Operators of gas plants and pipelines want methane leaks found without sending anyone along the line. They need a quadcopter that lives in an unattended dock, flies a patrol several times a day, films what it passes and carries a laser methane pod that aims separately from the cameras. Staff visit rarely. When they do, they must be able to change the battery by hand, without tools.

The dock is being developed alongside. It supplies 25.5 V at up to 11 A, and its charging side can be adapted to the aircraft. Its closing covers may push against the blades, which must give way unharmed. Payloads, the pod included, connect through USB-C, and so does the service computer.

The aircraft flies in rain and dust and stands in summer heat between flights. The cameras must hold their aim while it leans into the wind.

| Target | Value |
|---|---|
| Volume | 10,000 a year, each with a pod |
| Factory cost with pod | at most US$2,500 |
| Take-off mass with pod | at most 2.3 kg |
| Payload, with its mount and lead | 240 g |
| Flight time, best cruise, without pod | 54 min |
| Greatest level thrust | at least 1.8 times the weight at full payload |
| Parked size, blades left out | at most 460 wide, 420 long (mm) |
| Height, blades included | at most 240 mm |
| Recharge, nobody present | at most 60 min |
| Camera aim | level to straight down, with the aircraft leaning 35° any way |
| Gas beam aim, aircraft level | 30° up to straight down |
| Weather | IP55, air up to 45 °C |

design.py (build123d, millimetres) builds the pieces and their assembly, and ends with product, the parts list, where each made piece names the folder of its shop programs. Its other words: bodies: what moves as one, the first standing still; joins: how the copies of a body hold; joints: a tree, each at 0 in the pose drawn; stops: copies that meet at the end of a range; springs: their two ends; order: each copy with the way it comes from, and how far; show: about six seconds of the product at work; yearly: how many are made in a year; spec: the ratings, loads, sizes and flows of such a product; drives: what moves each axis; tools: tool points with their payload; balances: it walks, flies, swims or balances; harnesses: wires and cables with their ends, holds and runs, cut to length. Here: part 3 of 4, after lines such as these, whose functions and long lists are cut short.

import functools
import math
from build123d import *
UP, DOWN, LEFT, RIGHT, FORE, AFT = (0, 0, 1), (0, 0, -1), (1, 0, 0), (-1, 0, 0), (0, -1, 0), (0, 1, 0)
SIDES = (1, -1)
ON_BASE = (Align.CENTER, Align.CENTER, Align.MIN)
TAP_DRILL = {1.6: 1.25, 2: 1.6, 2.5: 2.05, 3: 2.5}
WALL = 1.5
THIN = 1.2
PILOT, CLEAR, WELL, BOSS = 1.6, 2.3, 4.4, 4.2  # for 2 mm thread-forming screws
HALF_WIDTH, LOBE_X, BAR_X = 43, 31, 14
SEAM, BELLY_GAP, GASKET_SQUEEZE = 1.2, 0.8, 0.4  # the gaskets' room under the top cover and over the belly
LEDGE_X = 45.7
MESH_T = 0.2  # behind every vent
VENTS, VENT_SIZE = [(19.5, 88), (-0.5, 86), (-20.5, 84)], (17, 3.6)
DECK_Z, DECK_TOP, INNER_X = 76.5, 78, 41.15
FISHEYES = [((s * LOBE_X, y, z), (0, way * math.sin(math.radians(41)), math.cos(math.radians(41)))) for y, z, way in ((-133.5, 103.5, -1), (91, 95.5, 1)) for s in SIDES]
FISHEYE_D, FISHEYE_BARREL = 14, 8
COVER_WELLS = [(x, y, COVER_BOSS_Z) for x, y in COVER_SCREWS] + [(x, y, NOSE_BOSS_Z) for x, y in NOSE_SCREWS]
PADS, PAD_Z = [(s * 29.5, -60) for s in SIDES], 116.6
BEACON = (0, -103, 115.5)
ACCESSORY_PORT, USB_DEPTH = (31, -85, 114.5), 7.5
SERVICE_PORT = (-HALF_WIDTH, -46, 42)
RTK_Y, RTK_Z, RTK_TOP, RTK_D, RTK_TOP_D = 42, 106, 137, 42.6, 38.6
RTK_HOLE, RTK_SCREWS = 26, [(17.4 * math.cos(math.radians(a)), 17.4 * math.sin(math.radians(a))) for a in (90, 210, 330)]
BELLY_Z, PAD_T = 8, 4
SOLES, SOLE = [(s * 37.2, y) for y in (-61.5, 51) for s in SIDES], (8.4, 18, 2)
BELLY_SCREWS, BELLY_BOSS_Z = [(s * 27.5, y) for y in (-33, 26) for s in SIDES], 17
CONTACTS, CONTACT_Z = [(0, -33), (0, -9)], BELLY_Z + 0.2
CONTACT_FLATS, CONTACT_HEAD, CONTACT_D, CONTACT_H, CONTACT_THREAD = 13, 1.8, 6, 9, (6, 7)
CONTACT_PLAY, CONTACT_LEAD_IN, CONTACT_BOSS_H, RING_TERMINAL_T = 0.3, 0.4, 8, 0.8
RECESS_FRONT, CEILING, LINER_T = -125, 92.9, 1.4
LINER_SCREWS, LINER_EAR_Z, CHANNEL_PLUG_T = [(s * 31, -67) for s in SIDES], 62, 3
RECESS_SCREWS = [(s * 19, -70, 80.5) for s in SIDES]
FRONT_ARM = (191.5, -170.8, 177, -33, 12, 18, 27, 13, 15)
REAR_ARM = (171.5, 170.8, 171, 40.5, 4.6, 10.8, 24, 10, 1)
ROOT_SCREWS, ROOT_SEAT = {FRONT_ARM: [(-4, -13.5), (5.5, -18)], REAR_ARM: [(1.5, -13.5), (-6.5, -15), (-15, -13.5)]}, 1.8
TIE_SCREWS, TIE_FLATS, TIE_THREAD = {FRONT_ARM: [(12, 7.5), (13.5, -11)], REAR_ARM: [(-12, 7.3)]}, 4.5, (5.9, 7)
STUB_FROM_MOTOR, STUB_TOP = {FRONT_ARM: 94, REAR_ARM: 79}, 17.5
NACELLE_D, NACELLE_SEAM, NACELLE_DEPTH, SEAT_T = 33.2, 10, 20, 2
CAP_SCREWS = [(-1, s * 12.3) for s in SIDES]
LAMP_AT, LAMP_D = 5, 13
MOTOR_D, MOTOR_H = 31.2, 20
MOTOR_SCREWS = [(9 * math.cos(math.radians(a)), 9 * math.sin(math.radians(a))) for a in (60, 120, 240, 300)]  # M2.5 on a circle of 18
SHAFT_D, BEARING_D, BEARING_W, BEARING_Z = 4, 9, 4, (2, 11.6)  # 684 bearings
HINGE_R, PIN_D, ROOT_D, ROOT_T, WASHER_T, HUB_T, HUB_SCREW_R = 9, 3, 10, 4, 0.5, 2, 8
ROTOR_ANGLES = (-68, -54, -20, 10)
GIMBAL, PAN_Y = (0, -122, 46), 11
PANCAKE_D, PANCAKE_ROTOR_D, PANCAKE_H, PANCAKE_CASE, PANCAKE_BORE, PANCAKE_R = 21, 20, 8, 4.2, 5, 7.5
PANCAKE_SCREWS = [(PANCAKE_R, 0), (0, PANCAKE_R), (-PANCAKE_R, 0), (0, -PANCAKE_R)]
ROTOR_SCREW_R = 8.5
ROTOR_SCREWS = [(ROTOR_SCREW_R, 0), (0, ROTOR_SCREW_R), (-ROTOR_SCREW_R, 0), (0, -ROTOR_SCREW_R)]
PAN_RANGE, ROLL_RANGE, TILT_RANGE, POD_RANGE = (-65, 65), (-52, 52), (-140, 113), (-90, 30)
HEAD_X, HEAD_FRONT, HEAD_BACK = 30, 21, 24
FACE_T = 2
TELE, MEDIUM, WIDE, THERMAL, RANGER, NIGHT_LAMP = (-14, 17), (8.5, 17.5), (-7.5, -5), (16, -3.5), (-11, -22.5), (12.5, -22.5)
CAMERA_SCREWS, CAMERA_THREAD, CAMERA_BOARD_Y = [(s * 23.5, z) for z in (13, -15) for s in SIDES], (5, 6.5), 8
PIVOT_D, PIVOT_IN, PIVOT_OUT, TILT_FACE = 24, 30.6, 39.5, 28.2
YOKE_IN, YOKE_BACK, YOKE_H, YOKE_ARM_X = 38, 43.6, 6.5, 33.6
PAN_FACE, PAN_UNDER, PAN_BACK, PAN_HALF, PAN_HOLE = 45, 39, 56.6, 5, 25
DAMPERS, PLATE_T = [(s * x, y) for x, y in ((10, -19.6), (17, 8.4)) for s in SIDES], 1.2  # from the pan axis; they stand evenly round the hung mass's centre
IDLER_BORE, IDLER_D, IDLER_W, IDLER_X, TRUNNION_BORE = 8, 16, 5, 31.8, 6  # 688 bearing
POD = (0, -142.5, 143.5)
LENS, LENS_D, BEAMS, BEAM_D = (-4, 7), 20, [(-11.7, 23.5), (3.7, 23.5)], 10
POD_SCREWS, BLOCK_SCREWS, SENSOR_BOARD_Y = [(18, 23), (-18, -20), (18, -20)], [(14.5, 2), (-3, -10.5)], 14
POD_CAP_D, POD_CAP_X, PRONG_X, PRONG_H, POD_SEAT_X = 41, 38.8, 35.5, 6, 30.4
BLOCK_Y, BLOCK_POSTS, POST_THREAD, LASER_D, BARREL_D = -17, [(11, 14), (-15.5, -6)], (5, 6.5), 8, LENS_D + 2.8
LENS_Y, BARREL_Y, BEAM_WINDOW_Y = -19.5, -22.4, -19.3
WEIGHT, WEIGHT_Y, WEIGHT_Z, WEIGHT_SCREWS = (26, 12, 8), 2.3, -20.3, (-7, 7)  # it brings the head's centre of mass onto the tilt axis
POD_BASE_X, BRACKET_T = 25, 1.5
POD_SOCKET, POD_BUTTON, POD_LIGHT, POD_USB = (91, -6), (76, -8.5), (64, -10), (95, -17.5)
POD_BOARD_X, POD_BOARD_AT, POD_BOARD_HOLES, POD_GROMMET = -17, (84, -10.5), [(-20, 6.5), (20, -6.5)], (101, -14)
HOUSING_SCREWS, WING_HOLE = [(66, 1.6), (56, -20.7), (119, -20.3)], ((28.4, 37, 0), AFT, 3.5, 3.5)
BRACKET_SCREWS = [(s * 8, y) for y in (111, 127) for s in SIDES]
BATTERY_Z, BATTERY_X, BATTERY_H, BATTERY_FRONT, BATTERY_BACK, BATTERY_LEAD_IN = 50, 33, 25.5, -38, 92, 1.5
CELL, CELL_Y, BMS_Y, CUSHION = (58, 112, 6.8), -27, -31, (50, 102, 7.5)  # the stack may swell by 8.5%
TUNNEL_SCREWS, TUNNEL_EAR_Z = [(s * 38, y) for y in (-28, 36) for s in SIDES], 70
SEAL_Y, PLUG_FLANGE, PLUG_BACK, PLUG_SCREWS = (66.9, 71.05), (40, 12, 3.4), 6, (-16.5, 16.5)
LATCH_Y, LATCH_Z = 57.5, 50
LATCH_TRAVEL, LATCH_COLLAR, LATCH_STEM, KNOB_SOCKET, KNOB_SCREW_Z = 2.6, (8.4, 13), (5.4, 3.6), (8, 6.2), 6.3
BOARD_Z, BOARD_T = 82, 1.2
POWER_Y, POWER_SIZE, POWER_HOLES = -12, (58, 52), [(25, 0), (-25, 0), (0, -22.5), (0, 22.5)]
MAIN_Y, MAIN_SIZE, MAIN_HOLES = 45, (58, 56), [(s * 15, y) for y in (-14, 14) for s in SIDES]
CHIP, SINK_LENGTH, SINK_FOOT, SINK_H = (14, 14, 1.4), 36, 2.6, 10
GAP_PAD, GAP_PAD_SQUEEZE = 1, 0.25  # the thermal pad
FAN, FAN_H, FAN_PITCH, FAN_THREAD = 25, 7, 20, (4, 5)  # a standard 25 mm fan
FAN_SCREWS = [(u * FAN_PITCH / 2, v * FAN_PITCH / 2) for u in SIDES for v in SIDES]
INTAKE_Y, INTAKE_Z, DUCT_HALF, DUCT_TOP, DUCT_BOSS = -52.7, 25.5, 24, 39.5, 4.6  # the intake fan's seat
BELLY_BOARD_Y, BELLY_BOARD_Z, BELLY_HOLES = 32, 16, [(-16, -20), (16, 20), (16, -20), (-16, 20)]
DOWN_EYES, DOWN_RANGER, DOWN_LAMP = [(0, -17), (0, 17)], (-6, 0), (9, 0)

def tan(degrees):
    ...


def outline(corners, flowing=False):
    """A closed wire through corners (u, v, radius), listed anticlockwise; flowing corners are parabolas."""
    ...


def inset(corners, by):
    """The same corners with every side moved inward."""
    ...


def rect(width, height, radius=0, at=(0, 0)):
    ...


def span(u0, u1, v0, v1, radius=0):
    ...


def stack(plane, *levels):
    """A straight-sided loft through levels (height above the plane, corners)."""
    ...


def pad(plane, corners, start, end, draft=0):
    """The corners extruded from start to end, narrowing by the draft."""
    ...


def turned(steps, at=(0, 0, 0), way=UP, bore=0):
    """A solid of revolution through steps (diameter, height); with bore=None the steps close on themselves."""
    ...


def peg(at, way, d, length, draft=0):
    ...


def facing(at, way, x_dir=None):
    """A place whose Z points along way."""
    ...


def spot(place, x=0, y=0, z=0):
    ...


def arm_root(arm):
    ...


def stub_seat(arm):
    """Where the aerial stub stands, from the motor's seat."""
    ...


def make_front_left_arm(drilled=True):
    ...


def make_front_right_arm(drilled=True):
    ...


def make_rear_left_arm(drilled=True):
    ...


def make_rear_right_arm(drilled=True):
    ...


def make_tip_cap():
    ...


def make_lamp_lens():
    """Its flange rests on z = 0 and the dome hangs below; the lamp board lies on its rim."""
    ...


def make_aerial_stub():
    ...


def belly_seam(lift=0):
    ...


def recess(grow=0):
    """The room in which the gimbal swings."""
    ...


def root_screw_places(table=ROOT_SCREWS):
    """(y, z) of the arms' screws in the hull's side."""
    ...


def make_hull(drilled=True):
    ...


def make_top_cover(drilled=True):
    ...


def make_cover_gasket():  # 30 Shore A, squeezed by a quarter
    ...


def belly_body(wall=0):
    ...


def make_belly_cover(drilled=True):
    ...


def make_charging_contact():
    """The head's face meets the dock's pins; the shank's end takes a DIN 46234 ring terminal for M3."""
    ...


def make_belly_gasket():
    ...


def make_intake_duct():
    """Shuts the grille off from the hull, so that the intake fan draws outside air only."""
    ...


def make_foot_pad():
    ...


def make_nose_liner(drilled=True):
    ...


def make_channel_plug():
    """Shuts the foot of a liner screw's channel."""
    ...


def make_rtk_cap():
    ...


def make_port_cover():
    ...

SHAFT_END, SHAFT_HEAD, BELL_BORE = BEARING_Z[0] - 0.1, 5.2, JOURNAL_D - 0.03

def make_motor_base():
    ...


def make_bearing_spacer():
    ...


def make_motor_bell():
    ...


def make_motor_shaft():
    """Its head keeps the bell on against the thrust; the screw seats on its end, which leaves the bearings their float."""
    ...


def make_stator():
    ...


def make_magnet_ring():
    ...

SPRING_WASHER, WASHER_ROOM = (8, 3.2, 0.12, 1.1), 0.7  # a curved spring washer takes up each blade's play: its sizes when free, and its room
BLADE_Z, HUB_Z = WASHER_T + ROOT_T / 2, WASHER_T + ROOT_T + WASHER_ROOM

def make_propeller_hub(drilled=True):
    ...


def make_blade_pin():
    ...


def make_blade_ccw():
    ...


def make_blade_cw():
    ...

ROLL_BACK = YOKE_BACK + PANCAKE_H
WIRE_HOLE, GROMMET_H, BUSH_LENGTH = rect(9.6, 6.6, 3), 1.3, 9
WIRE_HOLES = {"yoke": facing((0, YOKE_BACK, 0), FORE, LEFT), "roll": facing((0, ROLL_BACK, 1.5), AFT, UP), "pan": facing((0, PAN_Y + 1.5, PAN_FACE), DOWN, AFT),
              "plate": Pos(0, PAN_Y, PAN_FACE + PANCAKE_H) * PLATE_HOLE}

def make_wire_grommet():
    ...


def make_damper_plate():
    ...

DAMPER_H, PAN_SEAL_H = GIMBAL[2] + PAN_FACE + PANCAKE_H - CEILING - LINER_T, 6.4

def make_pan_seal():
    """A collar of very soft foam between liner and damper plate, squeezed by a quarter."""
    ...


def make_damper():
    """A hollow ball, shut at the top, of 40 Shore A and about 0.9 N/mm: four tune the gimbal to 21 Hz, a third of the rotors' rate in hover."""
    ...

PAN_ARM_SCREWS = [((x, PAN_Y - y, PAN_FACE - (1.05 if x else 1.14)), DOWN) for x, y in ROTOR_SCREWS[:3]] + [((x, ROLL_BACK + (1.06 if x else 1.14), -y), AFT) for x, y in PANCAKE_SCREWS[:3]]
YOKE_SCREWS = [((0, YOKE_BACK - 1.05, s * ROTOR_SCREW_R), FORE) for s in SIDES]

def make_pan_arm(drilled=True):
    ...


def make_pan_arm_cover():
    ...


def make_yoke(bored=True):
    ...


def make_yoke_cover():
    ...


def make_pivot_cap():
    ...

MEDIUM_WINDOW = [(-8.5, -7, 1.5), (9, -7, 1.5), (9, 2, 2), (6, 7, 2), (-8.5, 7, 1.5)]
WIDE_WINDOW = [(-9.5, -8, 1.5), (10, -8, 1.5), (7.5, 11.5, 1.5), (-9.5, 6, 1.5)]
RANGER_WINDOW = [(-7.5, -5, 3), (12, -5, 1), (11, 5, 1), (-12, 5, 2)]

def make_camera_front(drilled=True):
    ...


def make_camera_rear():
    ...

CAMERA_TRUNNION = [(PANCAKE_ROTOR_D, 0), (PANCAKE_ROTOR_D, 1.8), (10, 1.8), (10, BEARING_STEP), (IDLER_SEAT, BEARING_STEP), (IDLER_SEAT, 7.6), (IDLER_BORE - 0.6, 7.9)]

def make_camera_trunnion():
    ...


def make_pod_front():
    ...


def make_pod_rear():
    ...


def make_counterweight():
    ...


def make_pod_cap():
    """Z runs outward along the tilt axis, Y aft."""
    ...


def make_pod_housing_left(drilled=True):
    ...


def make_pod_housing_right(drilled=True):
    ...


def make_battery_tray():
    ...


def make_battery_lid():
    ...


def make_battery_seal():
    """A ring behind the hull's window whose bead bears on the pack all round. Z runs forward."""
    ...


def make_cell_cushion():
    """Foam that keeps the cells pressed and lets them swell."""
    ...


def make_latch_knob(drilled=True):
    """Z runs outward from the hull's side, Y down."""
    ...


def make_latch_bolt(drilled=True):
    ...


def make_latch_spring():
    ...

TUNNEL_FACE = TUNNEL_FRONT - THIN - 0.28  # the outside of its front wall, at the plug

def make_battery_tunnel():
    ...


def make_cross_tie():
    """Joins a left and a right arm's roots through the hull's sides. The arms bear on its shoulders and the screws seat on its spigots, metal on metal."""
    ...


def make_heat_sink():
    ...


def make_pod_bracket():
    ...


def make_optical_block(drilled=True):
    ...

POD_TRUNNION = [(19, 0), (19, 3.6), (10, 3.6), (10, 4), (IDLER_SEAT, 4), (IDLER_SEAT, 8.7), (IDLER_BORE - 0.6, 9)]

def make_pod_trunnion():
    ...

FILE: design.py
# ---------------------------------------------------------------- Circuit boards: outline, thickness, holes and their size

BOARDS = {
    "power": (rect(*POWER_SIZE, 2), BOARD_T, POWER_HOLES, 2.2),
    "main": (rect(*MAIN_SIZE, 2), BOARD_T, MAIN_HOLES, 2.2),
    "belly": (rect(42, 48, 2), BOARD_T, BELLY_HOLES, 2.2),
    "satellite": (39.2, 1, RTK_SCREWS, 1.8),
    "lamp": (LAMP_D + 2, 0.8, [], 0),
    "beacon": (LAMP_D + 2, 0.8, [], 0),
    "camera": (rect(34, 48, 5), 1, [], 0),
    "sensor": (span(-19, 14, -12, 27, 4), 1, BLOCK_POSTS, 2.2),
    "pod": ([(-23, -9.5, 1), (23, -9.5, 1), (23, 0.5, 1), (12, 9.5, 1), (-23, 9.5, 1)], BOARD_T, POD_BOARD_HOLES, 2.2),
    "battery": (rect(56, 47, 2), BOARD_T, [], 0),
}
NETS = {
    "battery": ["VBAT", "GND", "BAT_SDA", "BAT_SCL"], "charge": ["VCHARGE", "GND"], "dock": ["VDOCK", "GND"], "button": ["BUTTON", "WAKE"],
    "lamp": ["+5V", "GND", "RED", "GREEN"], "beacon": ["+5V", "STROBE"], "fan": ["+5V", "GND"],
    "link": ["VSYS"] * 3 + ["GND"] * 3 + ["ESC_TX", "ESC_RX", "BAT_SDA", "BAT_SCL"],
    "camera": ["+12V", "GND", "VIDEO_P", "VIDEO_N", "CONTROL_P", "CONTROL_N"], "servo": ["+12V", "GND", "SERVO"],
    "belly": ["+5V", "GND", "DOWN_LAMP", "SDA", "SCL", "EYE5", "EYE6"], "satellite": ["+3V3", "GND", "GNSS_TX", "GNSS_RX", "GNSS_PPS", "SDA", "SCL"],
    "service": ["VBUS", "GND", "USB_DP", "USB_DM", "CC1", "CC2"], "accessory": ["+12V_POD", "GND", "POD_TX", "POD_RX", "POD_CC"], "pod servo": ["+12V_POD", "GND", "SERVO"],
    "pod head": ["+5V", "GND", "GAS_TX", "GAS_RX"],
}
NETS["gimbal"] = NETS["camera"] + NETS["servo"] * 3
MAIN_SOCKETS = {"J1": ("link", (-17.5, -23.5)), "J2": ("gimbal", (1, -23.5)), "J3": ("belly", (17, -23.5)), "J4": ("satellite", (0, 23.5)), "J5": ("accessory", (24, -3)),
                "J6": ("fan", (-24, 9.2)), "J7": ("beacon", (24, 9.2)), "J8": ("service", (-24, -3))}
MAIN_COAX = {f"J{9 + 2 * k + (side < 0)}": (f"{net}{n + (side < 0)}", (side * 24, y)) for k, (net, n, y) in enumerate((("AERIAL", 1, -16.5), ("AERIAL", 3, 15.5), ("EYE", 1, -10.5), ("EYE", 3, 22))) for side in SIDES}
ARM_PADS, BATTERY_PADS, CHARGE_PADS = [(s * 26.3, y) for y in (-13, 13) for s in SIDES], (8, -23), (-8, -23)


def board(name):
    shape, thickness, holes, d = BOARDS[name]
    with BuildPart() as part:
        with BuildSketch():
            if isinstance(shape, list):
                add(Face(outline(shape)))
            else:
                Circle(shape / 2)
            if holes:
                with Locations(*holes):
                    Circle(d / 2, mode=Mode.SUBTRACT)
        extrude(amount=thickness)
    return part.part


def make_power_board():
    return board("power")


def make_main_board():
    return board("main")


def make_belly_board():
    return board("belly")


def make_satellite_board():
    return board("satellite")


def make_lamp_board():
    return board("lamp")


def make_beacon_board():
    return board("beacon")


def make_camera_board():
    return board("camera")


def make_sensor_board():
    return board("sensor")


def make_pod_board():
    return board("pod")


def make_battery_board():
    return board("battery")


# ---------------------------------------------------------------- Bought parts

def round_part(steps, bore=0):
    with BuildPart() as part:
        add(turned(steps, bore=bore))
    return part.part


def ring(outside, bore, width):
    return round_part([(outside, 0), (outside, width)], bore)


def slab(corners, thickness):
    with BuildPart() as part:
        extrude(Face(outline(corners)), thickness, UP)
    return part.part


def screw(d, length, head_d, head_h, tip=0.12, key=0):
    """A screw with a hexagon socket of that key, or a cross recess; with no head height it is countersunk."""
    point = 0.2 if tip > 0.5 else 1 - 2 * tip
    crown = (0.9, 0.92) if head_h == d else (0.5, 0.62)
    head = [(d, 0), (head_d, 0), (head_d, head_h * crown[0]), (head_d * crown[1], head_h)] if head_h else [(d, (d - head_d) / 2), (head_d, 0)]
    with BuildPart() as part:
        add(turned([(d * point, -length), (d, d * tip - length), *head]))
        with BuildSketch(Plane.XY.offset(head_h)):
            if key:
                RegularPolygon(key / 2, 6, major_radius=False)
            else:
                Rectangle(d, d / 4)
                Rectangle(d / 4, d)
        extrude(amount=-(head_h * 0.55 or d * 0.35), mode=Mode.SUBTRACT)
    return part.part


def tapping_screw(d, length):
    return screw(d, length, 1.9 * d, 0.83 * d, tip=0.8)


def make_spring_washer():
    outside, bore, thickness, height = SPRING_WASHER
    with BuildPart() as part:
        with BuildSketch(Plane.XZ):
            with BuildLine():
                arcs = [ThreePointArc((-outside / 2 - 0.1, height - thickness + z), (0, z), (outside / 2 + 0.1, height - thickness + z)) for z in (0, thickness)]
                for end in (0, 1):
                    Line(arcs[0] @ end, arcs[1] @ end)
            make_face()
        extrude(amount=outside, both=True)
        add(turned([(outside, -1), (outside, 2)], bore=bore), mode=Mode.INTERSECT)
    return part.part


def make_grille_mesh():
    with BuildPart() as part:
        add(belly_body(WALL) & pad(Plane.XY, span(-22, 22, -70, INTAKE_Y - THIN - 0.1), BELLY_Z, 19.5))
        add(belly_body(WALL + MESH_T), mode=Mode.SUBTRACT)
    return part.part


def make_liner_mesh():
    with BuildPart() as part:
        add(recess(LINER_T + MESH_T) & pad(Plane.XY, span(-15.4, 15.4, -84, -60), 79, CEILING))
        add(recess(LINER_T), mode=Mode.SUBTRACT)
    return part.part


def make_pancake_stator():
    with BuildPart() as part:
        add(turned([(PANCAKE_D, 0), (PANCAKE_D, PANCAKE_CASE), (7, PANCAKE_CASE), (7, PANCAKE_H - 0.3)], bore=PANCAKE_BORE))
        add([peg((x, y, 0), UP, 1.6, 3.9) for x, y in PANCAKE_SCREWS], mode=Mode.SUBTRACT)
    return part.part


def make_pancake_rotor():
    with BuildPart() as part:
        add(turned([(9, PANCAKE_CASE + 0.03), (9, PANCAKE_CASE + 0.3), (PANCAKE_ROTOR_D, PANCAKE_CASE + 0.3), (PANCAKE_ROTOR_D, PANCAKE_H)], bore=7.06))
        with Locations(*ROTOR_SCREWS):
            Hole(1.6 / 2)
    return part.part


def make_fisheye():
    with BuildPart() as part:
        add(turned([(FISHEYE_BARREL, -8), (FISHEYE_BARREL, 0), (FISHEYE_D, 0), (FISHEYE_D, 0.5), (FISHEYE_D - 2, 1.1), (10.4, 1.1), (10, 0.7)]))
        with Locations((0, 0, -3.4)):
            Sphere(6.2, arc_size1=36, align=None)
    return part.part


MODULE_BACK = HEAD_FRONT - FACE_T + CAMERA_BOARD_Y


def camera_module(front, lens_d, body):
    """A lens barrel on a sensor housing; Z runs forward from the shell's inner face."""
    with BuildPart() as part:
        add(pad(Plane.XY, front, 0, -8) if isinstance(front, list) else peg((0, 0, 0), DOWN, front, 8))
        add(pad(Plane.XY, body, -8, -MODULE_BACK))
        add(turned([(lens_d, 0), (lens_d - 1, -1.2), (lens_d * 0.7, -1.2), (lens_d * 0.65, -2), (lens_d * 0.3, -1.5)]), mode=Mode.SUBTRACT)
    return part.part


def make_receiver_lens():
    with BuildPart() as part:
        with BuildSketch(Plane.XZ):
            with BuildLine():
                Polyline((0, 4.5), (0, 0), (LENS_D / 2 - 0.05, 0), (LENS_D / 2 - 0.05, 2))
                TangentArc((0, 4.5), (LENS_D / 2 - 0.05, 2), tangent=(1, 0))
            make_face()
        revolve(axis=Axis.Z)
    return part.part


def make_laser():
    with BuildPart() as part:
        Cylinder(LASER_D / 2, 26, align=ON_BASE)
        Cylinder(2.2, SENSOR_BOARD_Y + 18.5, align=ON_BASE)
        add(peg((0, 0, 0), UP, 5, 1, 30), mode=Mode.SUBTRACT)
    return part.part


def make_fan_frame():
    with BuildPart() as part:
        with BuildSketch():
            RectangleRounded(FAN, FAN, 2)
            Circle(FAN / 2 - 0.8, mode=Mode.SUBTRACT)
            with GridLocations(FAN_PITCH, FAN_PITCH, 2, 2):
                Circle(CLEAR / 2, mode=Mode.SUBTRACT)
        extrude(amount=FAN_H)
        with BuildSketch():
            Circle(5.5)
            Rectangle(FAN - 1, 1.4)
            Rectangle(1.4, FAN - 1)
        extrude(amount=1)
        Cylinder(2, FAN_H - 1.5, align=ON_BASE)
    return part.part


def make_fan_impeller():
    with BuildPart() as part:
        add(turned([(4.06, 1.4), (11, 1.4), (11, FAN_H - 0.4), (0, FAN_H - 0.4), (0, FAN_H - 1.47), (4.06, FAN_H - 1.47)], bore=None))
        vane = pad(Plane.YZ, [(-2.4, 1.8, 0), (-1.6, 1.8, 0), (2.4, 6.2, 0), (1.6, 6.2, 0)], 4.5, 11)
        add([Rot(0, 0, k * 360 / 7) * vane for k in range(7)])
    return part.part


def make_usb_socket():
    """USB-C: a mouth of 8.34 x 2.56 at z = 0."""
    with BuildPart() as part:
        add(pad(Plane.XY, rect(9.55, 3.85, 1.7), 0, -USB_DEPTH))
        add(pad(Plane.XY, rect(8.34, 2.56, 1.2), 0, -6.2), mode=Mode.SUBTRACT)
        add(pad(Plane.XY, rect(6.6, 0.7), -3.1, -6.2))
    return part.part


def make_pod_plug():
    with BuildPart() as part:
        add(stack(Plane.XY, (0, rect(15, 8, 2)), (10, rect(15, 8, 2)), (11, rect(13, 6, 1.5))))
        add(pad(Plane.XY, rect(8.34, 2.56, 1.2), 0, -6))
        add(pad(Plane.XY, rect(6.8, 0.8), -1, -6), mode=Mode.SUBTRACT)
    return part.part


def contact_blades(*levels):
    """Eight blades or slots through levels (height, how much thicker than a blade)."""
    return [stack(Plane.XY, *[(z, rect(0.6 + more, 5 + more, 0, (2.8 * (k - 3.5), 0))) for z, more in levels]) for k in range(8)]


def make_battery_plug():
    with BuildPart() as part:
        add([pad(Plane.XY, rect(*PLUG_FLANGE[:2], 1), -0.1 - PLUG_FLANGE[2], -0.1), pad(Plane.XY, rect(26, 8), -PLUG_BACK, -1), *contact_blades((-0.1, 0), (5.4, 0), (6, -0.4))])
        with Locations(*[(x, 0) for x in PLUG_SCREWS]):
            Hole(2 / 2)
    return part.part


def make_battery_socket():  # its contacts float by 0.5 each way, more than the pack's play
    with BuildPart() as part:
        Box(26, 8, BMS_Y - BATTERY_FRONT, align=ON_BASE)
        add(contact_blades((0, 1.3), (1, 0.06), (6.4, 0.06)), mode=Mode.SUBTRACT)
    return part.part


CELL_TAB_X, CELL_HEIGHTS = 20, [WALL - BATTERY_H + (k + 0.5) * CELL[2] for k in range(6)]


def make_cell():
    with BuildPart() as part:
        add(pad(Plane.XZ, rect(CELL[0], CELL[2], 1.5), 0, -CELL[1]))
        add([pad(Plane.XZ, rect(8, 0.4, 0, (s * CELL_TAB_X, 0)), 0, CELL_Y - BMS_Y - BOARD_T) for s in SIDES])
        add([pad(Plane.XZ, rect(8, 3.5, 0, (s * CELL_TAB_X, 0)), CELL_Y - BMS_Y - BOARD_T - 0.4, CELL_Y - BMS_Y - BOARD_T) for s in SIDES])
    return part.part


# ---------------------------------------------------------------- Places

CORNERS = [(FRONT_ARM, 1), (FRONT_ARM, -1), (REAR_ARM, 1), (REAR_ARM, -1)]
CORNER_NAMES = ["front left", "front right", "rear left", "rear right"]
HANDS = (-1, 1, 1, -1)
ROOTS = [Pos(side * HALF_WIDTH, arm_root(arm).Y, arm_root(arm).Z) for arm, side in CORNERS]
SEATS = [Location((side * arm[0], arm[1], arm[2]), (0, 0, 90 + side * (arm[3] - 90))) for arm, side in CORNERS]
STUBS = [seat * stub_seat(arm) for seat, (arm, _) in zip(SEATS, CORNERS)]
ROTORS = [Location(seat.position, (0, 0, angle)) for seat, angle in zip(SEATS, ROTOR_ANGLES)]
HINGES = [rotor * Rot(0, 0, turn) * Pos(HINGE_R, 0, MOTOR_H) for rotor in ROTORS for turn in (0, 180)]
LAMPS = [seat * Pos(LAMP_AT, 0, -NACELLE_DEPTH + 0.7 + WALL) for seat in SEATS] + [facing((*BEACON[:2], BEACON[2] - 1.7), DOWN, FORE)]
CAMERA, GAS, PACK, RTK = Location(GIMBAL), Location(POD), Pos(0, 0, BATTERY_Z), Pos(0, RTK_Y, RTK_Z)
PAN = CAMERA * Pos(0, PAN_Y, PAN_FACE + PANCAKE_H)
PANCAKES = [PAN * facing((0, 0, 0), DOWN, LEFT), CAMERA * facing((0, ROLL_BACK, 0), FORE, LEFT), CAMERA * facing((TILT_FACE + PANCAKE_H, 0, 0), RIGHT, AFT),
            GAS * facing((-POD_SEAT_X, 0, 0), LEFT, AFT)]
IDLERS = [CAMERA * facing((-IDLER_X, 0, 0), RIGHT), GAS * facing((POD_SEAT_X - 4, 0, 0), RIGHT)]
POD_CAPS = [GAS * facing((0, 0, 0), (s, 0, 0), (0, 0, -s)) for s in SIDES]
LATCH = facing((-HALF_WIDTH, LATCH_Y, LATCH_Z), RIGHT, AFT)
SERVICE, ACCESSORY = facing((0.3 - LEDGE_X, *SERVICE_PORT[1:]), RIGHT, AFT), facing(ACCESSORY_PORT, UP, AFT)
MAIN, BELLY = Pos(0, MAIN_Y, BOARD_Z + BOARD_T), Pos(0, BELLY_BOARD_Y, BELLY_Z)
CONTACT_SEATS = [Pos(*at, CONTACT_Z) for at in CONTACTS]
FAN_SEATS = [MAIN * Pos(0, 0, SINK_H), facing((0, INTAKE_Y, INTAKE_Z), AFT, LEFT)]
TRUNNIONS = [CAMERA * facing((-TILT_FACE, 0, 0), RIGHT), GAS * facing((POD_SEAT_X, 0, 0), RIGHT, AFT)]


def on_face(at, depth):
    """In the camera head's face, so far behind it."""
    return CAMERA * facing((at[0], depth - HEAD_FRONT, at[1]), FORE, LEFT)


def in_pod(at, y, way=AFT):
    return GAS * facing((at[0], y, at[1]), way, LEFT)


def on_pod_board(at):
    return GAS * facing((POD_BOARD_X, *at), RIGHT, AFT)


SHELL_SCREWS = {
    "tunnel": [facing((x, y, TUNNEL_EAR_Z - WALL), DOWN) for x, y in TUNNEL_SCREWS],
    "liner": [facing((x, y, LINER_EAR_Z - WALL), DOWN) for x, y in LINER_SCREWS],
    "belly board": [Pos(x, BELLY_BOARD_Y + y, BELLY_BOARD_Z + BOARD_T) for x, y in BELLY_HOLES],
    "belly": [facing((x, y, BELLY_BOSS_Z - WALL), DOWN) for x, y in BELLY_SCREWS],
    "cover": [Pos(x, y, z + WALL) for x, y, z in COVER_WELLS],
    "block": [in_pod(at, BLOCK_Y + 2) for at in BLOCK_SCREWS],
    "pod head": [in_pod(at, WALL) for at in POD_SCREWS],
    "pod base": [GAS * facing((WALL, y, z), LEFT) for y, z in HOUSING_SCREWS],
    "power": [Pos(x, POWER_Y + y, BOARD_Z + BOARD_T) for x, y in POWER_HOLES],
    "pod": [GAS * facing((POD_BOARD_X + BOARD_T, POD_BOARD_AT[0] + y, POD_BOARD_AT[1] + z), LEFT) for y, z in POD_BOARD_HOLES],
    "bracket": [facing((x, POD[1] + y, PAD_Z), DOWN) for x, y in BRACKET_SCREWS],
    "recess": [facing(at, FORE) for at in RECESS_SCREWS],
}

if __name__ == "__main__":
    tip_cap, lamp_lens, stub, lamp_board, foot_pad = make_tip_cap(), make_lamp_lens(), make_aerial_stub(), make_lamp_board(), make_foot_pad()
    base, bell, shaft, stator, magnet_ring = make_motor_base(), make_motor_bell(), make_motor_shaft(), make_stator(), make_magnet_ring()
    spacer, hub, pin, blade_ccw, blade_cw = make_bearing_spacer(), make_propeller_hub(), make_blade_pin(), make_blade_ccw(), make_blade_cw()
    damper, pivot_cap, pod_cap, pancake_stator, pancake_rotor = make_damper(), make_pivot_cap(), make_pod_cap(), make_pancake_stator(), make_pancake_rotor()
    fisheye, usb_socket, cell, laser, aerial = make_fisheye(), make_usb_socket(), make_cell(), make_laser(), ring(2, 0, 12)
    inner, outer, idler_inner, idler_outer = ring(5.86, SHAFT_D, BEARING_W), ring(BEARING_D, 5.9, BEARING_W), ring(10.96, IDLER_BORE, IDLER_W), ring(IDLER_D, 11, IDLER_W)
    shaft_washer, blade_washer, spring_washer = ring(5, 2.2, 0.3), ring(7, PIN_D - 0.1, WASHER_T), make_spring_washer()
    channel_plug, insert, laser_window = make_channel_plug(), round_part([(4, -4), (4, 0)], 3), ring(BEAM_D - 0.15, 0, 1)
    cross_tie, wire_grommet, cable_bush, vent_mesh = make_cross_tie(), make_wire_grommet(), ring(TRUNNION_BORE - 0.05, PANCAKE_BORE, BUSH_LENGTH), slab(rect(64, 13, 2), MESH_T)
    shell_screw, sink_screw, cap_screw, fan_screw, tie_screw = tapping_screw(2, 6), tapping_screw(2, 8), tapping_screw(1.6, 6), screw(2, 10, 4, 1.6), screw(2, 6, 4.5, 0, key=1.3)
    motor_screw, hub_screw, shaft_screw, mount_screw = screw(2.5, 5, 4.5, 2.5, key=2), screw(2.5, 10, 4.7, 1.4, key=1.5), screw(2, 5, 4, 1.6), screw(3, 6, 5.7, 1.65, key=2)
    root_screw, pan_screw, camera_screw, pivot_screw = screw(2, 8, 3.8, 0, tip=0.8), screw(1.6, 4, 3.2, 1.3), screw(1.6, 6, 3, 1.6, key=1.5), screw(1.6, 10, 3, 1.6, key=1.5)
    fan_frame, fan_impeller, contact = make_fan_frame(), make_fan_impeller(), make_charging_contact()
    long_screw, plug_screw, dog_screw = tapping_screw(2, 12), screw(2, 4, 4, 1.6), screw(1.6, 3, 3, 1.6, key=1.5)
    assembly = Compound(children=[
        Location() * make_hull(),  # Hull-1
        Location() * make_top_cover(),  # Top cover-1
        Location() * make_cover_gasket(),  # Cover gasket-1
        Location() * make_belly_cover(),  # Belly cover-1
        belly_seam(-BELLY_GAP).location * make_belly_gasket(),  # Belly gasket-1
        *[Pos(x, y, 0) * foot_pad for x, y in SOLES],  # Foot pad
        Location() * make_nose_liner(),  # Nose liner-1
        Location() * make_liner_mesh(),  # Liner mesh-1
        *[belly_seam(CHANNEL_PLUG_T * (x < 0)).location * Location((x, y, 0), (0, 180 * (x < 0), 0)) * channel_plug for x, y in LINER_SCREWS],  # Channel plug
        Location() * make_grille_mesh(),  # Grille mesh-1
        RTK * make_rtk_cap(),  # RTK cap-1
        SERVICE * make_port_cover(),  # Port cover-1
        ROOTS[0] * make_front_left_arm(),  # Front left arm-1
        ROOTS[1] * make_front_right_arm(),  # Front right arm-1
        ROOTS[2] * make_rear_left_arm(),  # Rear left arm-1
        ROOTS[3] * make_rear_right_arm(),  # Rear right arm-1
        *[root * facing((side * (ROOT_SEAT - 0.15), y, z), (side, 0, 0)) * root_screw for root, (arm, side) in zip(ROOTS, CORNERS) for y, z in ROOT_SCREWS[arm]],  # Root screw
        *[facing((0, y, z), LEFT, AFT) * cross_tie for y, z in root_screw_places(TIE_SCREWS)],  # Cross tie
        *[facing((s * (HALF_WIDTH + ROOT_SEAT - 0.05), y, z), (s, 0, 0)) * tie_screw for s in SIDES for y, z in root_screw_places(TIE_SCREWS)],  # Tie screw
        *[seat * tip_cap for seat in SEATS],  # Tip cap
        *[place * lamp_lens for place in [*LAMPS, BELLY * Pos(*DOWN_LAMP, WALL)]],  # Lamp lens
        *[place * facing((0, 0, 2.4), DOWN, LEFT) * lamp_board for place in LAMPS[:4]],  # Lamp board
        LAMPS[4] * facing((0, 0, 2.4), DOWN, LEFT) * make_beacon_board(),  # Beacon board-1
        *[place * stub for place in STUBS],  # Aerial stub
        *[place * Pos(0, 0, STUB_TOP - WALL - 12) * aerial for place in STUBS],  # Aerial
        *[seat * base for seat in SEATS],  # Motor base
        *[seat * stator for seat in SEATS],  # Motor stator
        *[seat * Pos(0, 0, z) * outer for seat in SEATS for z in BEARING_Z],  # Motor bearing outer
        *[seat * Pos(0, 0, z) * inner for seat in SEATS for z in BEARING_Z],  # Motor bearing inner
        *[seat * Pos(0, 0, BEARING_Z[0] + BEARING_W) * spacer for seat in SEATS],  # Bearing spacer
        *[rotor * bell for rotor in ROTORS],  # Motor bell
        *[rotor * magnet_ring for rotor in ROTORS],  # Magnet rotor
        *[rotor * shaft for rotor in ROTORS],  # Motor shaft
        *[rotor * Pos(0, 0, SHAFT_END - 0.3) * shaft_washer for rotor in ROTORS],  # Shaft washer
        *[rotor * facing((0, 0, SHAFT_END - 0.3), DOWN) * shaft_screw for rotor in ROTORS],  # Shaft screw
        *[seat * facing((x, y, -SEAT_T), DOWN) * motor_screw for seat in SEATS for x, y in MOTOR_SCREWS],  # Motor screw
        *[rotor * Pos(0, 0, MOTOR_H) * hub for rotor in ROTORS],  # Propeller hub

        *[rotor * Pos(0, s * HUB_SCREW_R, MOTOR_H + HUB_Z + HUB_T) * hub_screw for rotor in ROTORS for s in SIDES],  # Hub screw
        *[hinge * Pos(0, 0, HUB_Z + HUB_T) * pin for hinge in HINGES],  # Blade pin
        *[hinge * blade_washer for hinge in HINGES],  # Blade washer
        *[hinge * Pos(0, 0, WASHER_T + ROOT_T) * spring_washer for hinge in HINGES],  # Spring washer
        *[hinge * Pos(0, 0, BLADE_Z) * blade_ccw for k, hinge in enumerate(HINGES) if HANDS[k // 2] > 0],  # Blade CCW
        *[hinge * Pos(0, 0, BLADE_Z) * blade_cw for k, hinge in enumerate(HINGES) if HANDS[k // 2] < 0],  # Blade CW
        PAN * make_damper_plate(),  # Damper plate-1
        PAN * Pos(0, 0, -(DAMPER_H + PAN_SEAL_H) / 2) * make_pan_seal(),  # Pan seal-1
        *[PAN * Pos(x, y, -DAMPER_H) * damper for x, y in DAMPERS],  # Damper
        *[place * pancake_stator for place in PANCAKES],  # Gimbal motor stator
        *[place * pancake_rotor for place in PANCAKES],  # Gimbal motor rotor
        *[PAN * Pos(x, y, PLATE_T) * pan_screw for x, y in PANCAKE_SCREWS],  # Pan motor screw
        *[CAMERA * facing(*seat) * pan_screw for seat in PAN_ARM_SCREWS + YOKE_SCREWS],  # Gimbal screw
        *[CAMERA * facing((TILT_FACE, 0, s * ROTOR_SCREW_R), RIGHT) * dog_screw for s in SIDES],  # Tilt dog screw
        CAMERA * make_pan_arm(),  # Pan arm-1
        CAMERA * facing((PAN_HALF, 0, 0), LEFT, AFT) * make_pan_arm_cover(),  # Pan arm cover-1
        CAMERA * make_yoke(),  # Yoke-1
        CAMERA * Pos(0, 0, -YOKE_H - 0.5) * make_yoke_cover(),  # Yoke cover-1
        *[CAMERA * facing((s * PIVOT_OUT, 0, 0), (s, 0, 0), AFT) * pivot_cap for s in SIDES],  # Pivot cap
        *[place * idler_outer for place in IDLERS],  # Tilt bearing outer
        *[place * idler_inner for place in IDLERS],  # Tilt bearing inner
        TRUNNIONS[0] * make_camera_trunnion(),  # Camera trunnion-1
        *[place * Pos(0, 0, steps[-1][1] - BUSH_LENGTH) * cable_bush for place, steps in zip(TRUNNIONS, (CAMERA_TRUNNION, POD_TRUNNION))],  # Cable bush
        *[CAMERA * place * wire_grommet for place in WIRE_HOLES.values()],  # Wire grommet
        CAMERA * make_camera_front(),  # Camera front shell-1
        CAMERA * make_camera_rear(),  # Camera rear shell-1
        *[CAMERA * facing((x, 2, z), AFT) * camera_screw for x, z in CAMERA_SCREWS],  # Camera screw
        on_face((0, 0), HEAD_FRONT + CAMERA_BOARD_Y + 1) * make_camera_board(),  # Camera board-1
        on_face(TELE, FACE_T) * camera_module(14, 12, rect(13, 13, 2)),  # Tele camera-1
        on_face(MEDIUM, FACE_T) * camera_module(inset(MEDIUM_WINDOW, 0.3), 9, rect(15, 13, 1)),  # Medium camera-1
        on_face(WIDE, FACE_T) * camera_module(inset(WIDE_WINDOW, 0.3), 11, rect(15, 14, 1)),  # Wide camera-1
        on_face(THERMAL, FACE_T) * camera_module(14, 9, rect(16, 16, 1)),  # Thermal camera-1
        on_face(RANGER, FACE_T) * camera_module(inset(RANGER_WINDOW, 0.4), 7, span(-6, 10, -4, 4, 1)),  # Rangefinder-1
        on_face(NIGHT_LAMP, FACE_T) * camera_module(9, 6, rect(8, 8, 1)),  # Night lamp-1
        on_face(TELE, 1) * ring(14.9, 0, 0.5),  # Tele window-1
        on_face(MEDIUM, 1) * slab(inset(MEDIUM_WINDOW, 0.05), 0.5),  # Medium window-1
        on_face(WIDE, 1) * slab(inset(WIDE_WINDOW, 0.05), 0.5),  # Wide window-1
        on_face(THERMAL, -1) * round_part([(11.9, 0), (11.9, 0.8), (8, 0.8), (7.5, 0.4), (4, 0.9)]),  # Thermal window-1
        on_face(RANGER, 1) * slab(inset(RANGER_WINDOW, 0.05), 1.1),  # Rangefinder window-1
        on_face(NIGHT_LAMP, 1) * ring(8.9, 0, 1.1),  # Night lamp window-1
        Pos(0, POWER_Y, BOARD_Z) * make_power_board(),  # Power board-1
        Pos(0, MAIN_Y, BOARD_Z) * make_main_board(),  # Main board-1
        MAIN * slab(rect(*CHIP[:2]), CHIP[2]),  # Processor-1
        MAIN * Pos(0, 0, CHIP[2]) * slab(rect(*CHIP[:2]), GAP_PAD),  # Thermal pad-1
        MAIN * make_heat_sink(),  # Heat sink-1
        *[MAIN * Pos(x, y, SINK_FOOT) * sink_screw for x, y in MAIN_HOLES],  # Heat sink screw
        *[seat * fan_frame for seat in FAN_SEATS],  # Fan frame
        *[seat * fan_impeller for seat in FAN_SEATS],  # Fan impeller
        *[FAN_SEATS[0] * Pos(x, y, FAN_H) * fan_screw for x, y in FAN_SCREWS],  # Fan screw
        *[FAN_SEATS[1] * Pos(x, y, FAN_H) * long_screw for x, y in FAN_SCREWS],  # Intake screw
        Location() * make_intake_duct(),  # Intake duct-1
        *[facing((s * INNER_X, 0, DECK_TOP), (-s, 0, tan(0.6)), (0, -s, 0)) * Pos(0, VENTS[1][1] - DECK_TOP) * vent_mesh for s in SIDES],  # Vent mesh
        RTK * make_satellite_board(),  # Satellite board-1
        RTK * Pos(0, 0, 1) * round_part([(28.6, 0), (29.8, 0), (29.8, 26), (0, 26), (0, 25), (28.6, 25)], None),  # RTK antenna-1
        *[facing(at, way) * fisheye for at, way in FISHEYES + [(spot(BELLY, *at), DOWN) for at in DOWN_EYES]],  # Vision camera
        Pos(0, BELLY_BOARD_Y, BELLY_BOARD_Z) * make_belly_board(),  # Belly board-1
        BELLY * Pos(*DOWN_RANGER) * slab(rect(6, 12, 1), BELLY_BOARD_Z - BELLY_Z),  # Infrared ranger-1
        *[seat * contact for seat in CONTACT_SEATS],  # Charging contact
        *[seat * Pos(0, 0, CONTACT_H + RING_TERMINAL_T) * mount_screw for seat in CONTACT_SEATS],  # Terminal screw
        *[place * usb_socket for place in (SERVICE, ACCESSORY, on_pod_board(POD_USB) * Pos(0, 0, USB_DEPTH))],  # USB socket
        *[Pos(x, y, PAD_Z) * insert for x, y in PADS],  # Insert
        Location() * make_battery_tunnel(),  # Battery tunnel-1
        PACK * facing((0, BATTERY_FRONT, 0), AFT, LEFT) * make_battery_plug(),  # Battery plug-1
        *[facing((x, TUNNEL_FACE, BATTERY_Z), FORE) * plug_screw for x in PLUG_SCREWS],  # Plug screw
        PACK * facing((0, SEAL_Y[1], 0), (0, -1, -tan(0.55)), LEFT) * make_battery_seal(),  # Battery seal-1
        PACK * make_battery_tray(),  # Battery tray-1
        PACK * make_battery_lid(),  # Battery lid-1
        *[PACK * Pos(0, CELL_Y, z) * cell for z in CELL_HEIGHTS],  # Cell
        PACK * Pos(0, CELL_Y + CELL[1] / 2, CELL_HEIGHTS[-1] + CELL[2] / 2) * make_cell_cushion(),  # Cell cushion-1
        PACK * facing((0, BMS_Y + BOARD_T, 0), FORE, LEFT) * make_battery_board(),  # Battery board-1
        PACK * facing((0, BATTERY_FRONT, 0), AFT, LEFT) * make_battery_socket(),  # Battery socket-1
        PACK * facing((0, BATTERY_BACK, 0), AFT) * round_part([(10, -4), (10, 0), (12, 0), (11.4, 0.8), (8, 0.8), (7.6, 1.3)]),  # Power button-1
        LATCH * make_latch_bolt(),  # Latch bolt-1
        LATCH * make_latch_knob(),  # Latch knob-1
        LATCH * facing((0, KNOB_SOCKET[1] / 2 + 0.03, KNOB_SCREW_Z), AFT) * cap_screw,  # Knob screw-1
        LATCH * Pos(0, 0, -7.5) * make_latch_spring(),  # Latch spring-1
        Pos(0, 0, PAD_Z) * make_pod_bracket(),  # Pod bracket-1
        *[Pos(x, y, PAD_Z + BRACKET_T) * mount_screw for x, y in PADS],  # Pod mount screw
        GAS * make_pod_housing_left(),  # Pod housing left-1
        GAS * make_pod_housing_right(),  # Pod housing right-1
        GAS * facing((POD_BOARD_X, *POD_BOARD_AT), LEFT, AFT) * make_pod_board(),  # Pod board-1
        on_pod_board(POD_SOCKET) * round_part([(9, 0), (9, 7.6), (6.5, 7.6), (6.5, 4), (3.5, 4), (3.5, 7)]),  # Pod socket-1
        on_pod_board(POD_BUTTON) * round_part([(7, 0), (7, 10), (6, 11), (3.5, 11.6)]),  # Pod button-1
        on_pod_board(POD_LIGHT) * round_part([(3, 0), (3, 8), (1.8, 8.7)]),  # Pod indicator-1
        GAS * facing((POD_BASE_X, *POD_GROMMET), LEFT) * round_part([(7, -2.5), (7, -WALL), (5.5, -WALL), (5.5, 0), (7.5, 0), (6, 1.5)], 3),  # Grommet-1
        ACCESSORY * make_pod_plug(),  # Pod plug-1
        *[place * pod_cap for place in POD_CAPS],  # Pod cap
        *[place * Pos(x, y, POD_CAP_X - 1.7) * pivot_screw for place in POD_CAPS for x, y in PANCAKE_SCREWS],  # Pod cap screw
        TRUNNIONS[1] * make_pod_trunnion(),  # Pod trunnion-1
        GAS * make_pod_front(),  # Pod front shell-1
        GAS * make_pod_rear(),  # Pod rear shell-1
        in_pod((0, WEIGHT_Z), WEIGHT_Y) * make_counterweight(),  # Counterweight-1
        *[in_pod((x, WEIGHT_Z), WEIGHT_Y, FORE) * long_screw for x in WEIGHT_SCREWS],  # Weight screw
        GAS * make_optical_block(),  # Optical block-1
        in_pod(LENS, LENS_Y, FORE) * make_receiver_lens(),  # Receiver lens-1
        *[in_pod(at, BEAM_WINDOW_Y, FORE) * laser_window for at in BEAMS],  # Laser window
        in_pod(BEAMS[0], -18.5) * laser,  # Pointer laser-1
        in_pod(BEAMS[1], -18.5) * laser,  # Methane laser-1
        in_pod(LENS, BLOCK_Y + 24.5) * ring(8, 0, 1),  # Band filter-1
        in_pod(LENS, SENSOR_BOARD_Y, FORE) * round_part([(9, 0), (9, 0.5), (8.2, 0.5), (8.2, 4.2)]),  # Photodiode-1
        in_pod((0, 0), SENSOR_BOARD_Y + 1, FORE) * make_sensor_board(),  # Sensor board-1
        *[in_pod(at, SENSOR_BOARD_Y + 1) * shaft_screw for at in BLOCK_POSTS],  # Sensor board screw
        *[place * shell_screw for places in SHELL_SCREWS.values() for place in places],  # Shell screw
        *[seat * facing((x, y, -NACELLE_SEAM - 1.4), DOWN) * cap_screw for seat in SEATS for x, y in CAP_SCREWS],  # Tip cap screw
        *[RTK * facing((x, y, -WALL), DOWN) * cap_screw for x, y in RTK_SCREWS],  # RTK screw
    ])


# ---------------------------------------------------------------- Product

def copies(name, count, k=0):
    """The k-th set of so many copies."""
    return [f"{name}-{k * count + n}" for n in range(1, count + 1)]


def ones(*names):
    return [f"{name}-1" for name in names]


def screws(use):
    uses = [name for name, places in SHELL_SCREWS.items() for _ in places]
    return [f"Shell screw-{n}" for n, name in enumerate(uses, 1) if name == use]


def root_screws(corner):
    corners = [k for k, (arm, _) in enumerate(CORNERS) for _ in ROOT_SCREWS[arm]]
    return [f"Root screw-{n}" for n, k in enumerate(corners, 1) if k == corner]


def put(what, way=None, travel=30):
    return {"put": what if isinstance(what, list) else [what], **({"from": list(way), "travel": travel} if way else {})}


def group(name, way, travel, *steps):
    return [{"group": name, "steps": list(steps)}, put("@" + name, way, travel)]


GREY, SLATE, DARK, ORANGE, POD_GREY = "#c6c8cf plastic", "#62666d paint", "#34363b plastic", "#f08030 plastic", "#b4bac5 plastic"
FLAKE = "black zinc flake steel"  # on the screws that stand in the weather
MADE = {
    ("PC-ABS", GREY): ["Hull", "Top cover", "Belly cover", "RTK cap", "Tip cap", "Aerial stub"],
    ("PA6-GF30", GREY): ["Front left arm", "Front right arm", "Rear left arm", "Rear right arm"],
    ("PA6-GF30", DARK): ["Blade CCW", "Blade CW", "Battery tunnel"],
    ("PC-ABS", DARK): ["Nose liner", "Intake duct"],
    ("PC-ABS", "#8e919b plastic"): ["Pivot cap", "Latch knob"],
    ("PC-ABS V0", "#55585f plastic"): ["Battery tray", "Battery lid"],
    ("PC-ABS", ORANGE): ["Pod front shell", "Pod rear shell", "Pod cap"],
    ("PC-ABS", POD_GREY): ["Pod housing left", "Pod housing right"],
    ("PC", "clear"): ["Lamp lens"],
    ("PC", "#62666d plastic"): ["Pan arm cover", "Yoke cover"],
    ("acetal (POM)", DARK): ["Latch bolt"],
    ("silicone", "#8e919b rubber"): ["Damper", "Wire grommet"],
    ("foam", "#8e919b rubber"): ["Belly gasket", "Cell cushion", "Pan seal"],
    ("rubber EPDM", "black rubber"): ["Channel plug", "Battery seal"],
    ("silicone", "#b4b6be rubber"): ["Port cover"],
    ("rubber EPDM", "#b4b6be rubber"): ["Foot pad", "Cover gasket"],
    ("aluminium A380", SLATE): ["Pan arm", "Yoke", "Camera front shell", "Camera rear shell"],
    ("aluminium A380", "#2c2d30 paint"): ["Propeller hub", "Optical block"],
    ("aluminium 6061-T6", "#26272b anodised"): ["Motor base", "Motor bell"],
    ("aluminium 6061-T6", "aluminium"): ["Camera trunnion", "Pod trunnion", "Bearing spacer", "Cross tie"],
    ("aluminium 6063-T6", "black anodised aluminium"): ["Heat sink"],
    ("aluminium 5052-H32", "black anodised aluminium"): ["Damper plate", "Pod bracket"],
    ("stainless steel 420", "stainless steel"): ["Motor shaft"],
    ("brass C360", "brass"): ["Counterweight"],
    ("brass C260", "gold"): ["Charging contact"],
    ("stainless steel 304", "stainless steel"): ["Blade pin", "Latch spring"],
    ("FR4", "#1c5a36 plastic"): [f"{name.capitalize()} board" for name in BOARDS],
}
STANDARD = {  # machine screws come with a locking patch; the tilt bearings are sealed, the motor bearings shielded and stainless
    "TAPPING 2x6": ["Shell screw"], "TAPPING 2x8": ["Heat sink screw"], "TAPPING 1.6x6": ["Tip cap screw", "RTK screw", "Knob screw"],
    "ISO10642 M2x6": ["Tie screw"], "ISO7045 M2x10": ["Fan screw"], "ISO7045 M2x4": ["Plug screw"], "TAPPING 2x12": ["Intake screw", "Weight screw"], "ISO4762 M1.6x3": ["Tilt dog screw"],
    "ISO4762 M2.5x5": ["Motor screw"], "ISO7380 M2.5x10": ["Hub screw"], "ISO7045 M2x5": ["Shaft screw", "Sensor board screw"], "ISO7380 M3x6": ["Pod mount screw", "Terminal screw"],
    "ISO7045 M1.6x4": ["Pan motor screw", "Gimbal screw"], "ISO4762 M1.6x6": ["Camera screw"], "ISO4762 M1.6x10": ["Pod cap screw"], "ISO7089 M2": ["Shaft washer"],
    "INSERT M3x4": ["Insert"], "BEARING 684": ["Motor bearing outer", "Motor bearing inner"], "BEARING 688": ["Tilt bearing outer", "Tilt bearing inner"],
}
PANCAKE = "hollow-shaft brushless gimbal servo motor 21 x 8, 12 V 0.5 A, with bearings, Hall encoder and driver"
COOLING_FAN = "axial fan 25 x 7 with sealed brushless motor, 5 V 0.8 W"
UNITS = {  # what is sold as a unit: name, material, finish, grams
    "Motor stator": ("wound 12-slot stator 26 x 11 of a frameless brushless motor, a coil on each tooth, 400 rpm/V, 25 V 13 A peak", "copper", "copper", 31),
    "Magnet rotor": ("14-pole N42SH magnet rotor 31 x 15 of a frameless brushless motor", "steel", "#55535c paint", 18),
    "Gimbal motor stator": (PANCAKE, "steel", DARK, 7),
    "Gimbal motor rotor": (PANCAKE, "steel", DARK, 5),
    "Fan frame": (COOLING_FAN, "PBT-GF30", DARK, 4),
    "Fan impeller": (COOLING_FAN, "PBT-GF30", DARK, 2),
    "Root screw": ("countersunk thread-forming screw for plastics 2 x 8", "steel", FLAKE, 0.2),
    "Aerial": ("helical antenna 2.4 / 5.8 GHz with coax lead", "copper", "copper", 0.3),
    "RTK antenna": ("active multi-band quadrifilar helix GNSS antenna 30 x 26 with filter and 30 dB amplifier, 3.3 V", "PC", "#b8752e plastic", 7),
    "Vision camera": ("sealed fisheye camera module, 3.3 V 0.3 W", "glass", "#15161a plastic", 1.5),
    "Tele camera": ("48 MP camera module, 168 mm equivalent, 3.3 V", "aluminium", "#15161a plastic", 13),
    "Medium camera": ("48 MP camera module, 70 mm equivalent, 3.3 V", "aluminium", "#15161a plastic", 11),
    "Wide camera": ("48 MP camera module, 24 mm equivalent, 3.3 V", "aluminium", "#15161a plastic", 10),
    "Thermal camera": ("thermal camera core 640 x 512, 3.3 V 0.7 W", "aluminium", "#15161a plastic", 14),
    "Rangefinder": ("laser rangefinder module 1800 m, 3.3 V", "aluminium", "#15161a plastic", 8),
    "Night lamp": ("near-infrared LED lamp module, 3.3 V 1 W", "aluminium", "aluminium", 3),
    "Tele window": ("coated cover glass 15 x 0.5", "glass", "#7d9478 plastic", 0.2),
    "Medium window": ("coated cover glass 17.5 x 14 x 0.5", "glass", "#1b2124 plastic", 0.3),
    "Wide window": ("coated cover glass 19.5 x 19 x 0.5", "glass", "#1b2423 plastic", 0.4),
    "Thermal window": ("germanium window 12 x 1", "glass", "#22252b plastic", 0.5),
    "Rangefinder window": ("mirror-coated infrared cover glass 23 x 10 x 1.1", "glass", "#dcdce0 plastic", 0.6),
    "Night lamp window": ("mirror-coated infrared cover glass 9 x 1.1", "glass", "#dcdce0 plastic", 0.2),
    "Processor": ("flight and vision processor, BGA 14 x 14, 5 W", "epoxy", DARK, 0.8),
    "Thermal pad": ("thermal pad 14 x 14 x 1, 6 W/mK", "silicone", "#7fa3c4 rubber", 0.6),
    "Infrared ranger": ("infrared time-of-flight sensor module, 3.3 V", "PC", "#15161a plastic", 1),
    "USB socket": ("sealed USB-C socket", "stainless steel 304", "stainless steel", 0.8),
    "Battery plug": ("8-blade battery connector plug with flange, 40 A", "PBT-GF30", DARK, 4),
    "Battery socket": ("8-blade battery connector socket with floating contacts, 40 A", "PBT-GF30", DARK, 4),
    "Cell": ("lithium-ion pouch cell 3.69 V 6768 mAh, 58 x 112 x 6.8", "aluminium", "aluminium", 94),
    "Power button": ("sealed push button switch 10 mm, 30 V 0.1 A", "PC", DARK, 1),
    "Pod socket": ("sealed round 4-pin service socket, board mount", "brass", "#6d7078 paint", 2),
    "Pod button": ("sealed push button switch 7 mm, board mount, 12 V 50 mA", "PC", "#f0ead8 plastic", 0.6),
    "Pod indicator": ("green LED indicator 3 mm on a spacer, 2 V 5 mA", "PC", "#98a4a0 plastic", 0.1),
    "Grommet": ("rubber cable grommet 3 x 5.5", "rubber EPDM", "black rubber", 0.2),
    "Spring washer": ("curved spring washer 3.2 x 8 x 0.12, 12 N/mm", "stainless spring steel 301", "stainless steel", 0.04),
    "Blade washer": ("nylon push-on retaining washer for a 3 mm pin, 7 x 0.5", "PA6", DARK, 0.02),
    "Grille mesh": ("self-adhesive water-repellent vent mesh 44 x 16", "PET", DARK, 0.1),
    "Liner mesh": ("self-adhesive water-repellent vent mesh 31 x 20", "PET", DARK, 0.1),
    "Cable bush": ("nylon cable bush 5 x 6 x 9", "PA6", DARK, 0.1),
    "Vent mesh": ("self-adhesive water-repellent vent mesh 64 x 13", "PET", DARK, 0.1),
    "Pod plug": ("right-angle USB-C plug", "TPE", "#dfe2e8 plastic", 2),
    "Receiver lens": ("coated plano-convex lens 20, focal length 35", "glass", "#55dcc0 plastic", 2.6),
    "Laser window": ("coated cover glass 10 x 1", "glass", "#bfe2dc plastic", 0.2),
    "Pointer laser": ("520 nm pointer laser module 8 x 26, 3.3 V 0.2 W", "brass", "brass", 5),
    "Methane laser": ("1653.7 nm DFB laser module 8 x 26 with collimator and cooler, 3.3 V 1 W", "brass", "brass", 6),
    "Band filter": ("1654 nm band-pass filter glass 8 x 1", "glass", "clear", 0.1),
    "Photodiode": ("InGaAs photodiode TO-5", "steel", "stainless steel", 1),
}
pieces = {name: {"folder": name.lower().replace(" ", "_"), "material": material, "finish": finish} for (material, finish), names in MADE.items() for name in names}
pieces |= {name: {"bought": size} for size, names in STANDARD.items() for name in names}
pieces |= {name: dict(zip(("bought", "material", "finish", "grams"), unit)) for name, unit in UNITS.items()}


def threads(d, starts, way, depth):
    return [{"male": False, "d": d, "pitch": round(d - TAP_DRILL[d], 2), "from": list(at), "to": list(Vector(at) + Vector(way) * depth)} for at in starts]


for name in ("Motor screw", "Hub screw", "Tie screw", "Camera screw", "Pod cap screw", "Pod mount screw"):
    pieces[name]["finish"] = FLAKE
pieces["Terminal screw"]["finish"] = "stainless steel"
pieces["Spring washer"]["flexible"] = True
pieces["Gimbal motor stator"]["threads"] = threads(1.6, [(x, y, 0) for x, y in PANCAKE_SCREWS], UP, 3.9)
pieces["Gimbal motor rotor"]["threads"] = threads(1.6, [(x, y, PANCAKE_H) for x, y in ROTOR_SCREWS], DOWN, PANCAKE_H - PANCAKE_CASE - 0.3)
pieces["Battery plug"]["threads"] = threads(2, [(x, 0, -0.1 - PLUG_FLANGE[2]) for x in PLUG_SCREWS], UP, PLUG_FLANGE[2])
pieces["Root screw"]["threads"] = [{"male": True, "d": 2, "pitch": -0.8, "from": [0, 0, -0.9], "to": [0, 0, -8]}]

BLADES = [f"Blade {'CCW' if hand > 0 else 'CW'}-{2 * HANDS[:k].count(hand) + n}" for k, hand in enumerate(HANDS) for n in (1, 2)]
MODULES = ones("Tele camera", "Medium camera", "Wide camera", "Thermal camera", "Rangefinder", "Night lamp")
WINDOWS = ones("Tele window", "Medium window", "Wide window", "Thermal window", "Rangefinder window", "Night lamp window")
LASERS, POD_CONTROLS, CELLS = ones("Pointer laser", "Methane laser"), ones("Pod socket", "Pod button", "Pod indicator") + ["USB socket-3"], copies("Cell", 6)

bodies = {
    "airframe": ["Hull-1"],
    "pan arm": ones("Pan arm", "Pan arm cover", "Gimbal motor rotor") + ["Gimbal motor stator-2", "Wire grommet-2", "Wire grommet-3"] + copies("Gimbal screw", 6),
    "yoke": ones("Yoke", "Yoke cover", "Tilt bearing outer", "Wire grommet") + copies("Pivot cap", 2) + ["Gimbal motor rotor-2", "Gimbal motor stator-3"] + copies("Gimbal screw", 2, 3),
    "camera head": ones("Camera front shell", "Camera rear shell", "Camera trunnion", "Camera board", "Tilt bearing inner", "Cable bush") + MODULES + WINDOWS
    + copies("Camera screw", 4) + ["Gimbal motor rotor-3"] + copies("Tilt dog screw", 2),
    "pod head": ones("Pod front shell", "Pod rear shell", "Optical block", "Receiver lens", "Band filter", "Photodiode", "Sensor board") + LASERS + copies("Laser window", 2)
    + copies("Sensor board screw", 2) + screws("block") + screws("pod head") + ["Gimbal motor rotor-4", "Tilt bearing outer-2", "Counterweight-1"] + copies("Weight screw", 2),
    "battery": ones("Battery tray", "Battery lid", "Battery board", "Battery socket", "Power button", "Cell cushion") + CELLS,
    "latch": ones("Latch bolt", "Latch knob", "Knob screw"),
    "impeller": ones("Fan impeller"),
    "intake impeller": ["Fan impeller-2"],
}
joints = [
    {"name": "gimbal pan", "type": "hinge", "on": "airframe", "moves": "pan arm", "at": spot(PAN), "axis": UP, "range": PAN_RANGE},
    {"name": "gimbal roll", "type": "hinge", "on": "pan arm", "moves": "yoke", "at": spot(PANCAKES[1]), "axis": AFT, "range": ROLL_RANGE},
    {"name": "gimbal tilt", "type": "hinge", "on": "yoke", "moves": "camera head", "at": GIMBAL, "axis": RIGHT, "range": TILT_RANGE},
    {"name": "pod tilt", "type": "hinge", "on": "airframe", "moves": "pod head", "at": POD, "axis": RIGHT, "range": POD_RANGE},
    {"name": "fan", "type": "hinge", "on": "airframe", "moves": "impeller", "at": spot(FAN_SEATS[0]), "axis": UP},
    {"name": "intake fan", "type": "hinge", "on": "airframe", "moves": "intake impeller", "at": spot(FAN_SEATS[1]), "axis": AFT},
    {"name": "latch", "type": "slide", "on": "airframe", "moves": "latch", "at": spot(LATCH), "axis": RIGHT, "range": [0, LATCH_TRAVEL]},
    {"name": "battery", "type": "slide", "on": "airframe", "moves": "battery", "at": spot(PACK), "axis": AFT, "range": [0, 140], "comes_out": True, "after": {"latch": LATCH_TRAVEL}},
]
LUGS = [(("Pan arm cover", "Nose liner"), ("Pan arm", "Nose liner")), (("Yoke", "Pan arm cover"), ("Yoke", "Pan arm")), [("Camera front shell", "Yoke")] * 2,
        (("Pod front shell", "Pod housing left"), ("Pod rear shell", "Pod housing left"))]
stops = [{"joint": joint["name"], "at": end, "between": ones(*between)} for joint, lugs in zip(joints, LUGS) for end, between in zip(joint["range"], lugs)]
drives = [{"joint": joint["name"], "by": [f"Gimbal motor stator-{n}", f"Gimbal motor rotor-{n}"], "rated": 0.012, "peak": 0.03, "speed": 100} for n, joint in enumerate(joints[:4], 1)]
# The intake fan blows outside air from the grille through the deck, over the motor bridges and out of the side vents; the other fan drives this air through the heat sink
drives += [{"joint": name, "by": [f"Fan frame-{n}", f"Fan impeller-{n}"], "rated": 0.00015, "peak": 0.0003, "speed": 72000} for n, name in enumerate(("fan", "intake fan"), 1)]
BEADS = [("RTK cap", "Top cover"), ("Camera rear shell", "Camera front shell"), ("Pod rear shell", "Pod front shell"), ("Pod housing left", "Pod housing right"),
         ("Optical block", "Pod front shell"), ("Nose liner", "Hull")]
joins = [
    *[[*ones(*seam), "glue"] for seam in BEADS],  # these screwed seams close on a dispensed silicone bead
    ["Cover gasket-1", "Hull-1", "glue"], ["Battery seal-1", "Hull-1", "glue"], ["Belly gasket-1", "Belly cover-1", "glue"], ["Intake duct-1", "Belly cover-1", "glue"],

    *[[part, "Belly cover-1", "glue"] for part in copies("Foot pad", 4) + ["Grille mesh-1", "Lamp lens-6", "Vision camera-5", "Vision camera-6"]],
    *[[part, "Belly cover-1", "glue"] for part in copies("Charging contact", 2)],  # flexible epoxy round head and shank seals the floor
    *[[unit, "Belly board-1", "solder"] for unit in ("Infrared ranger-1", "Vision camera-5", "Vision camera-6")],  # the cameras plug into soldered sockets
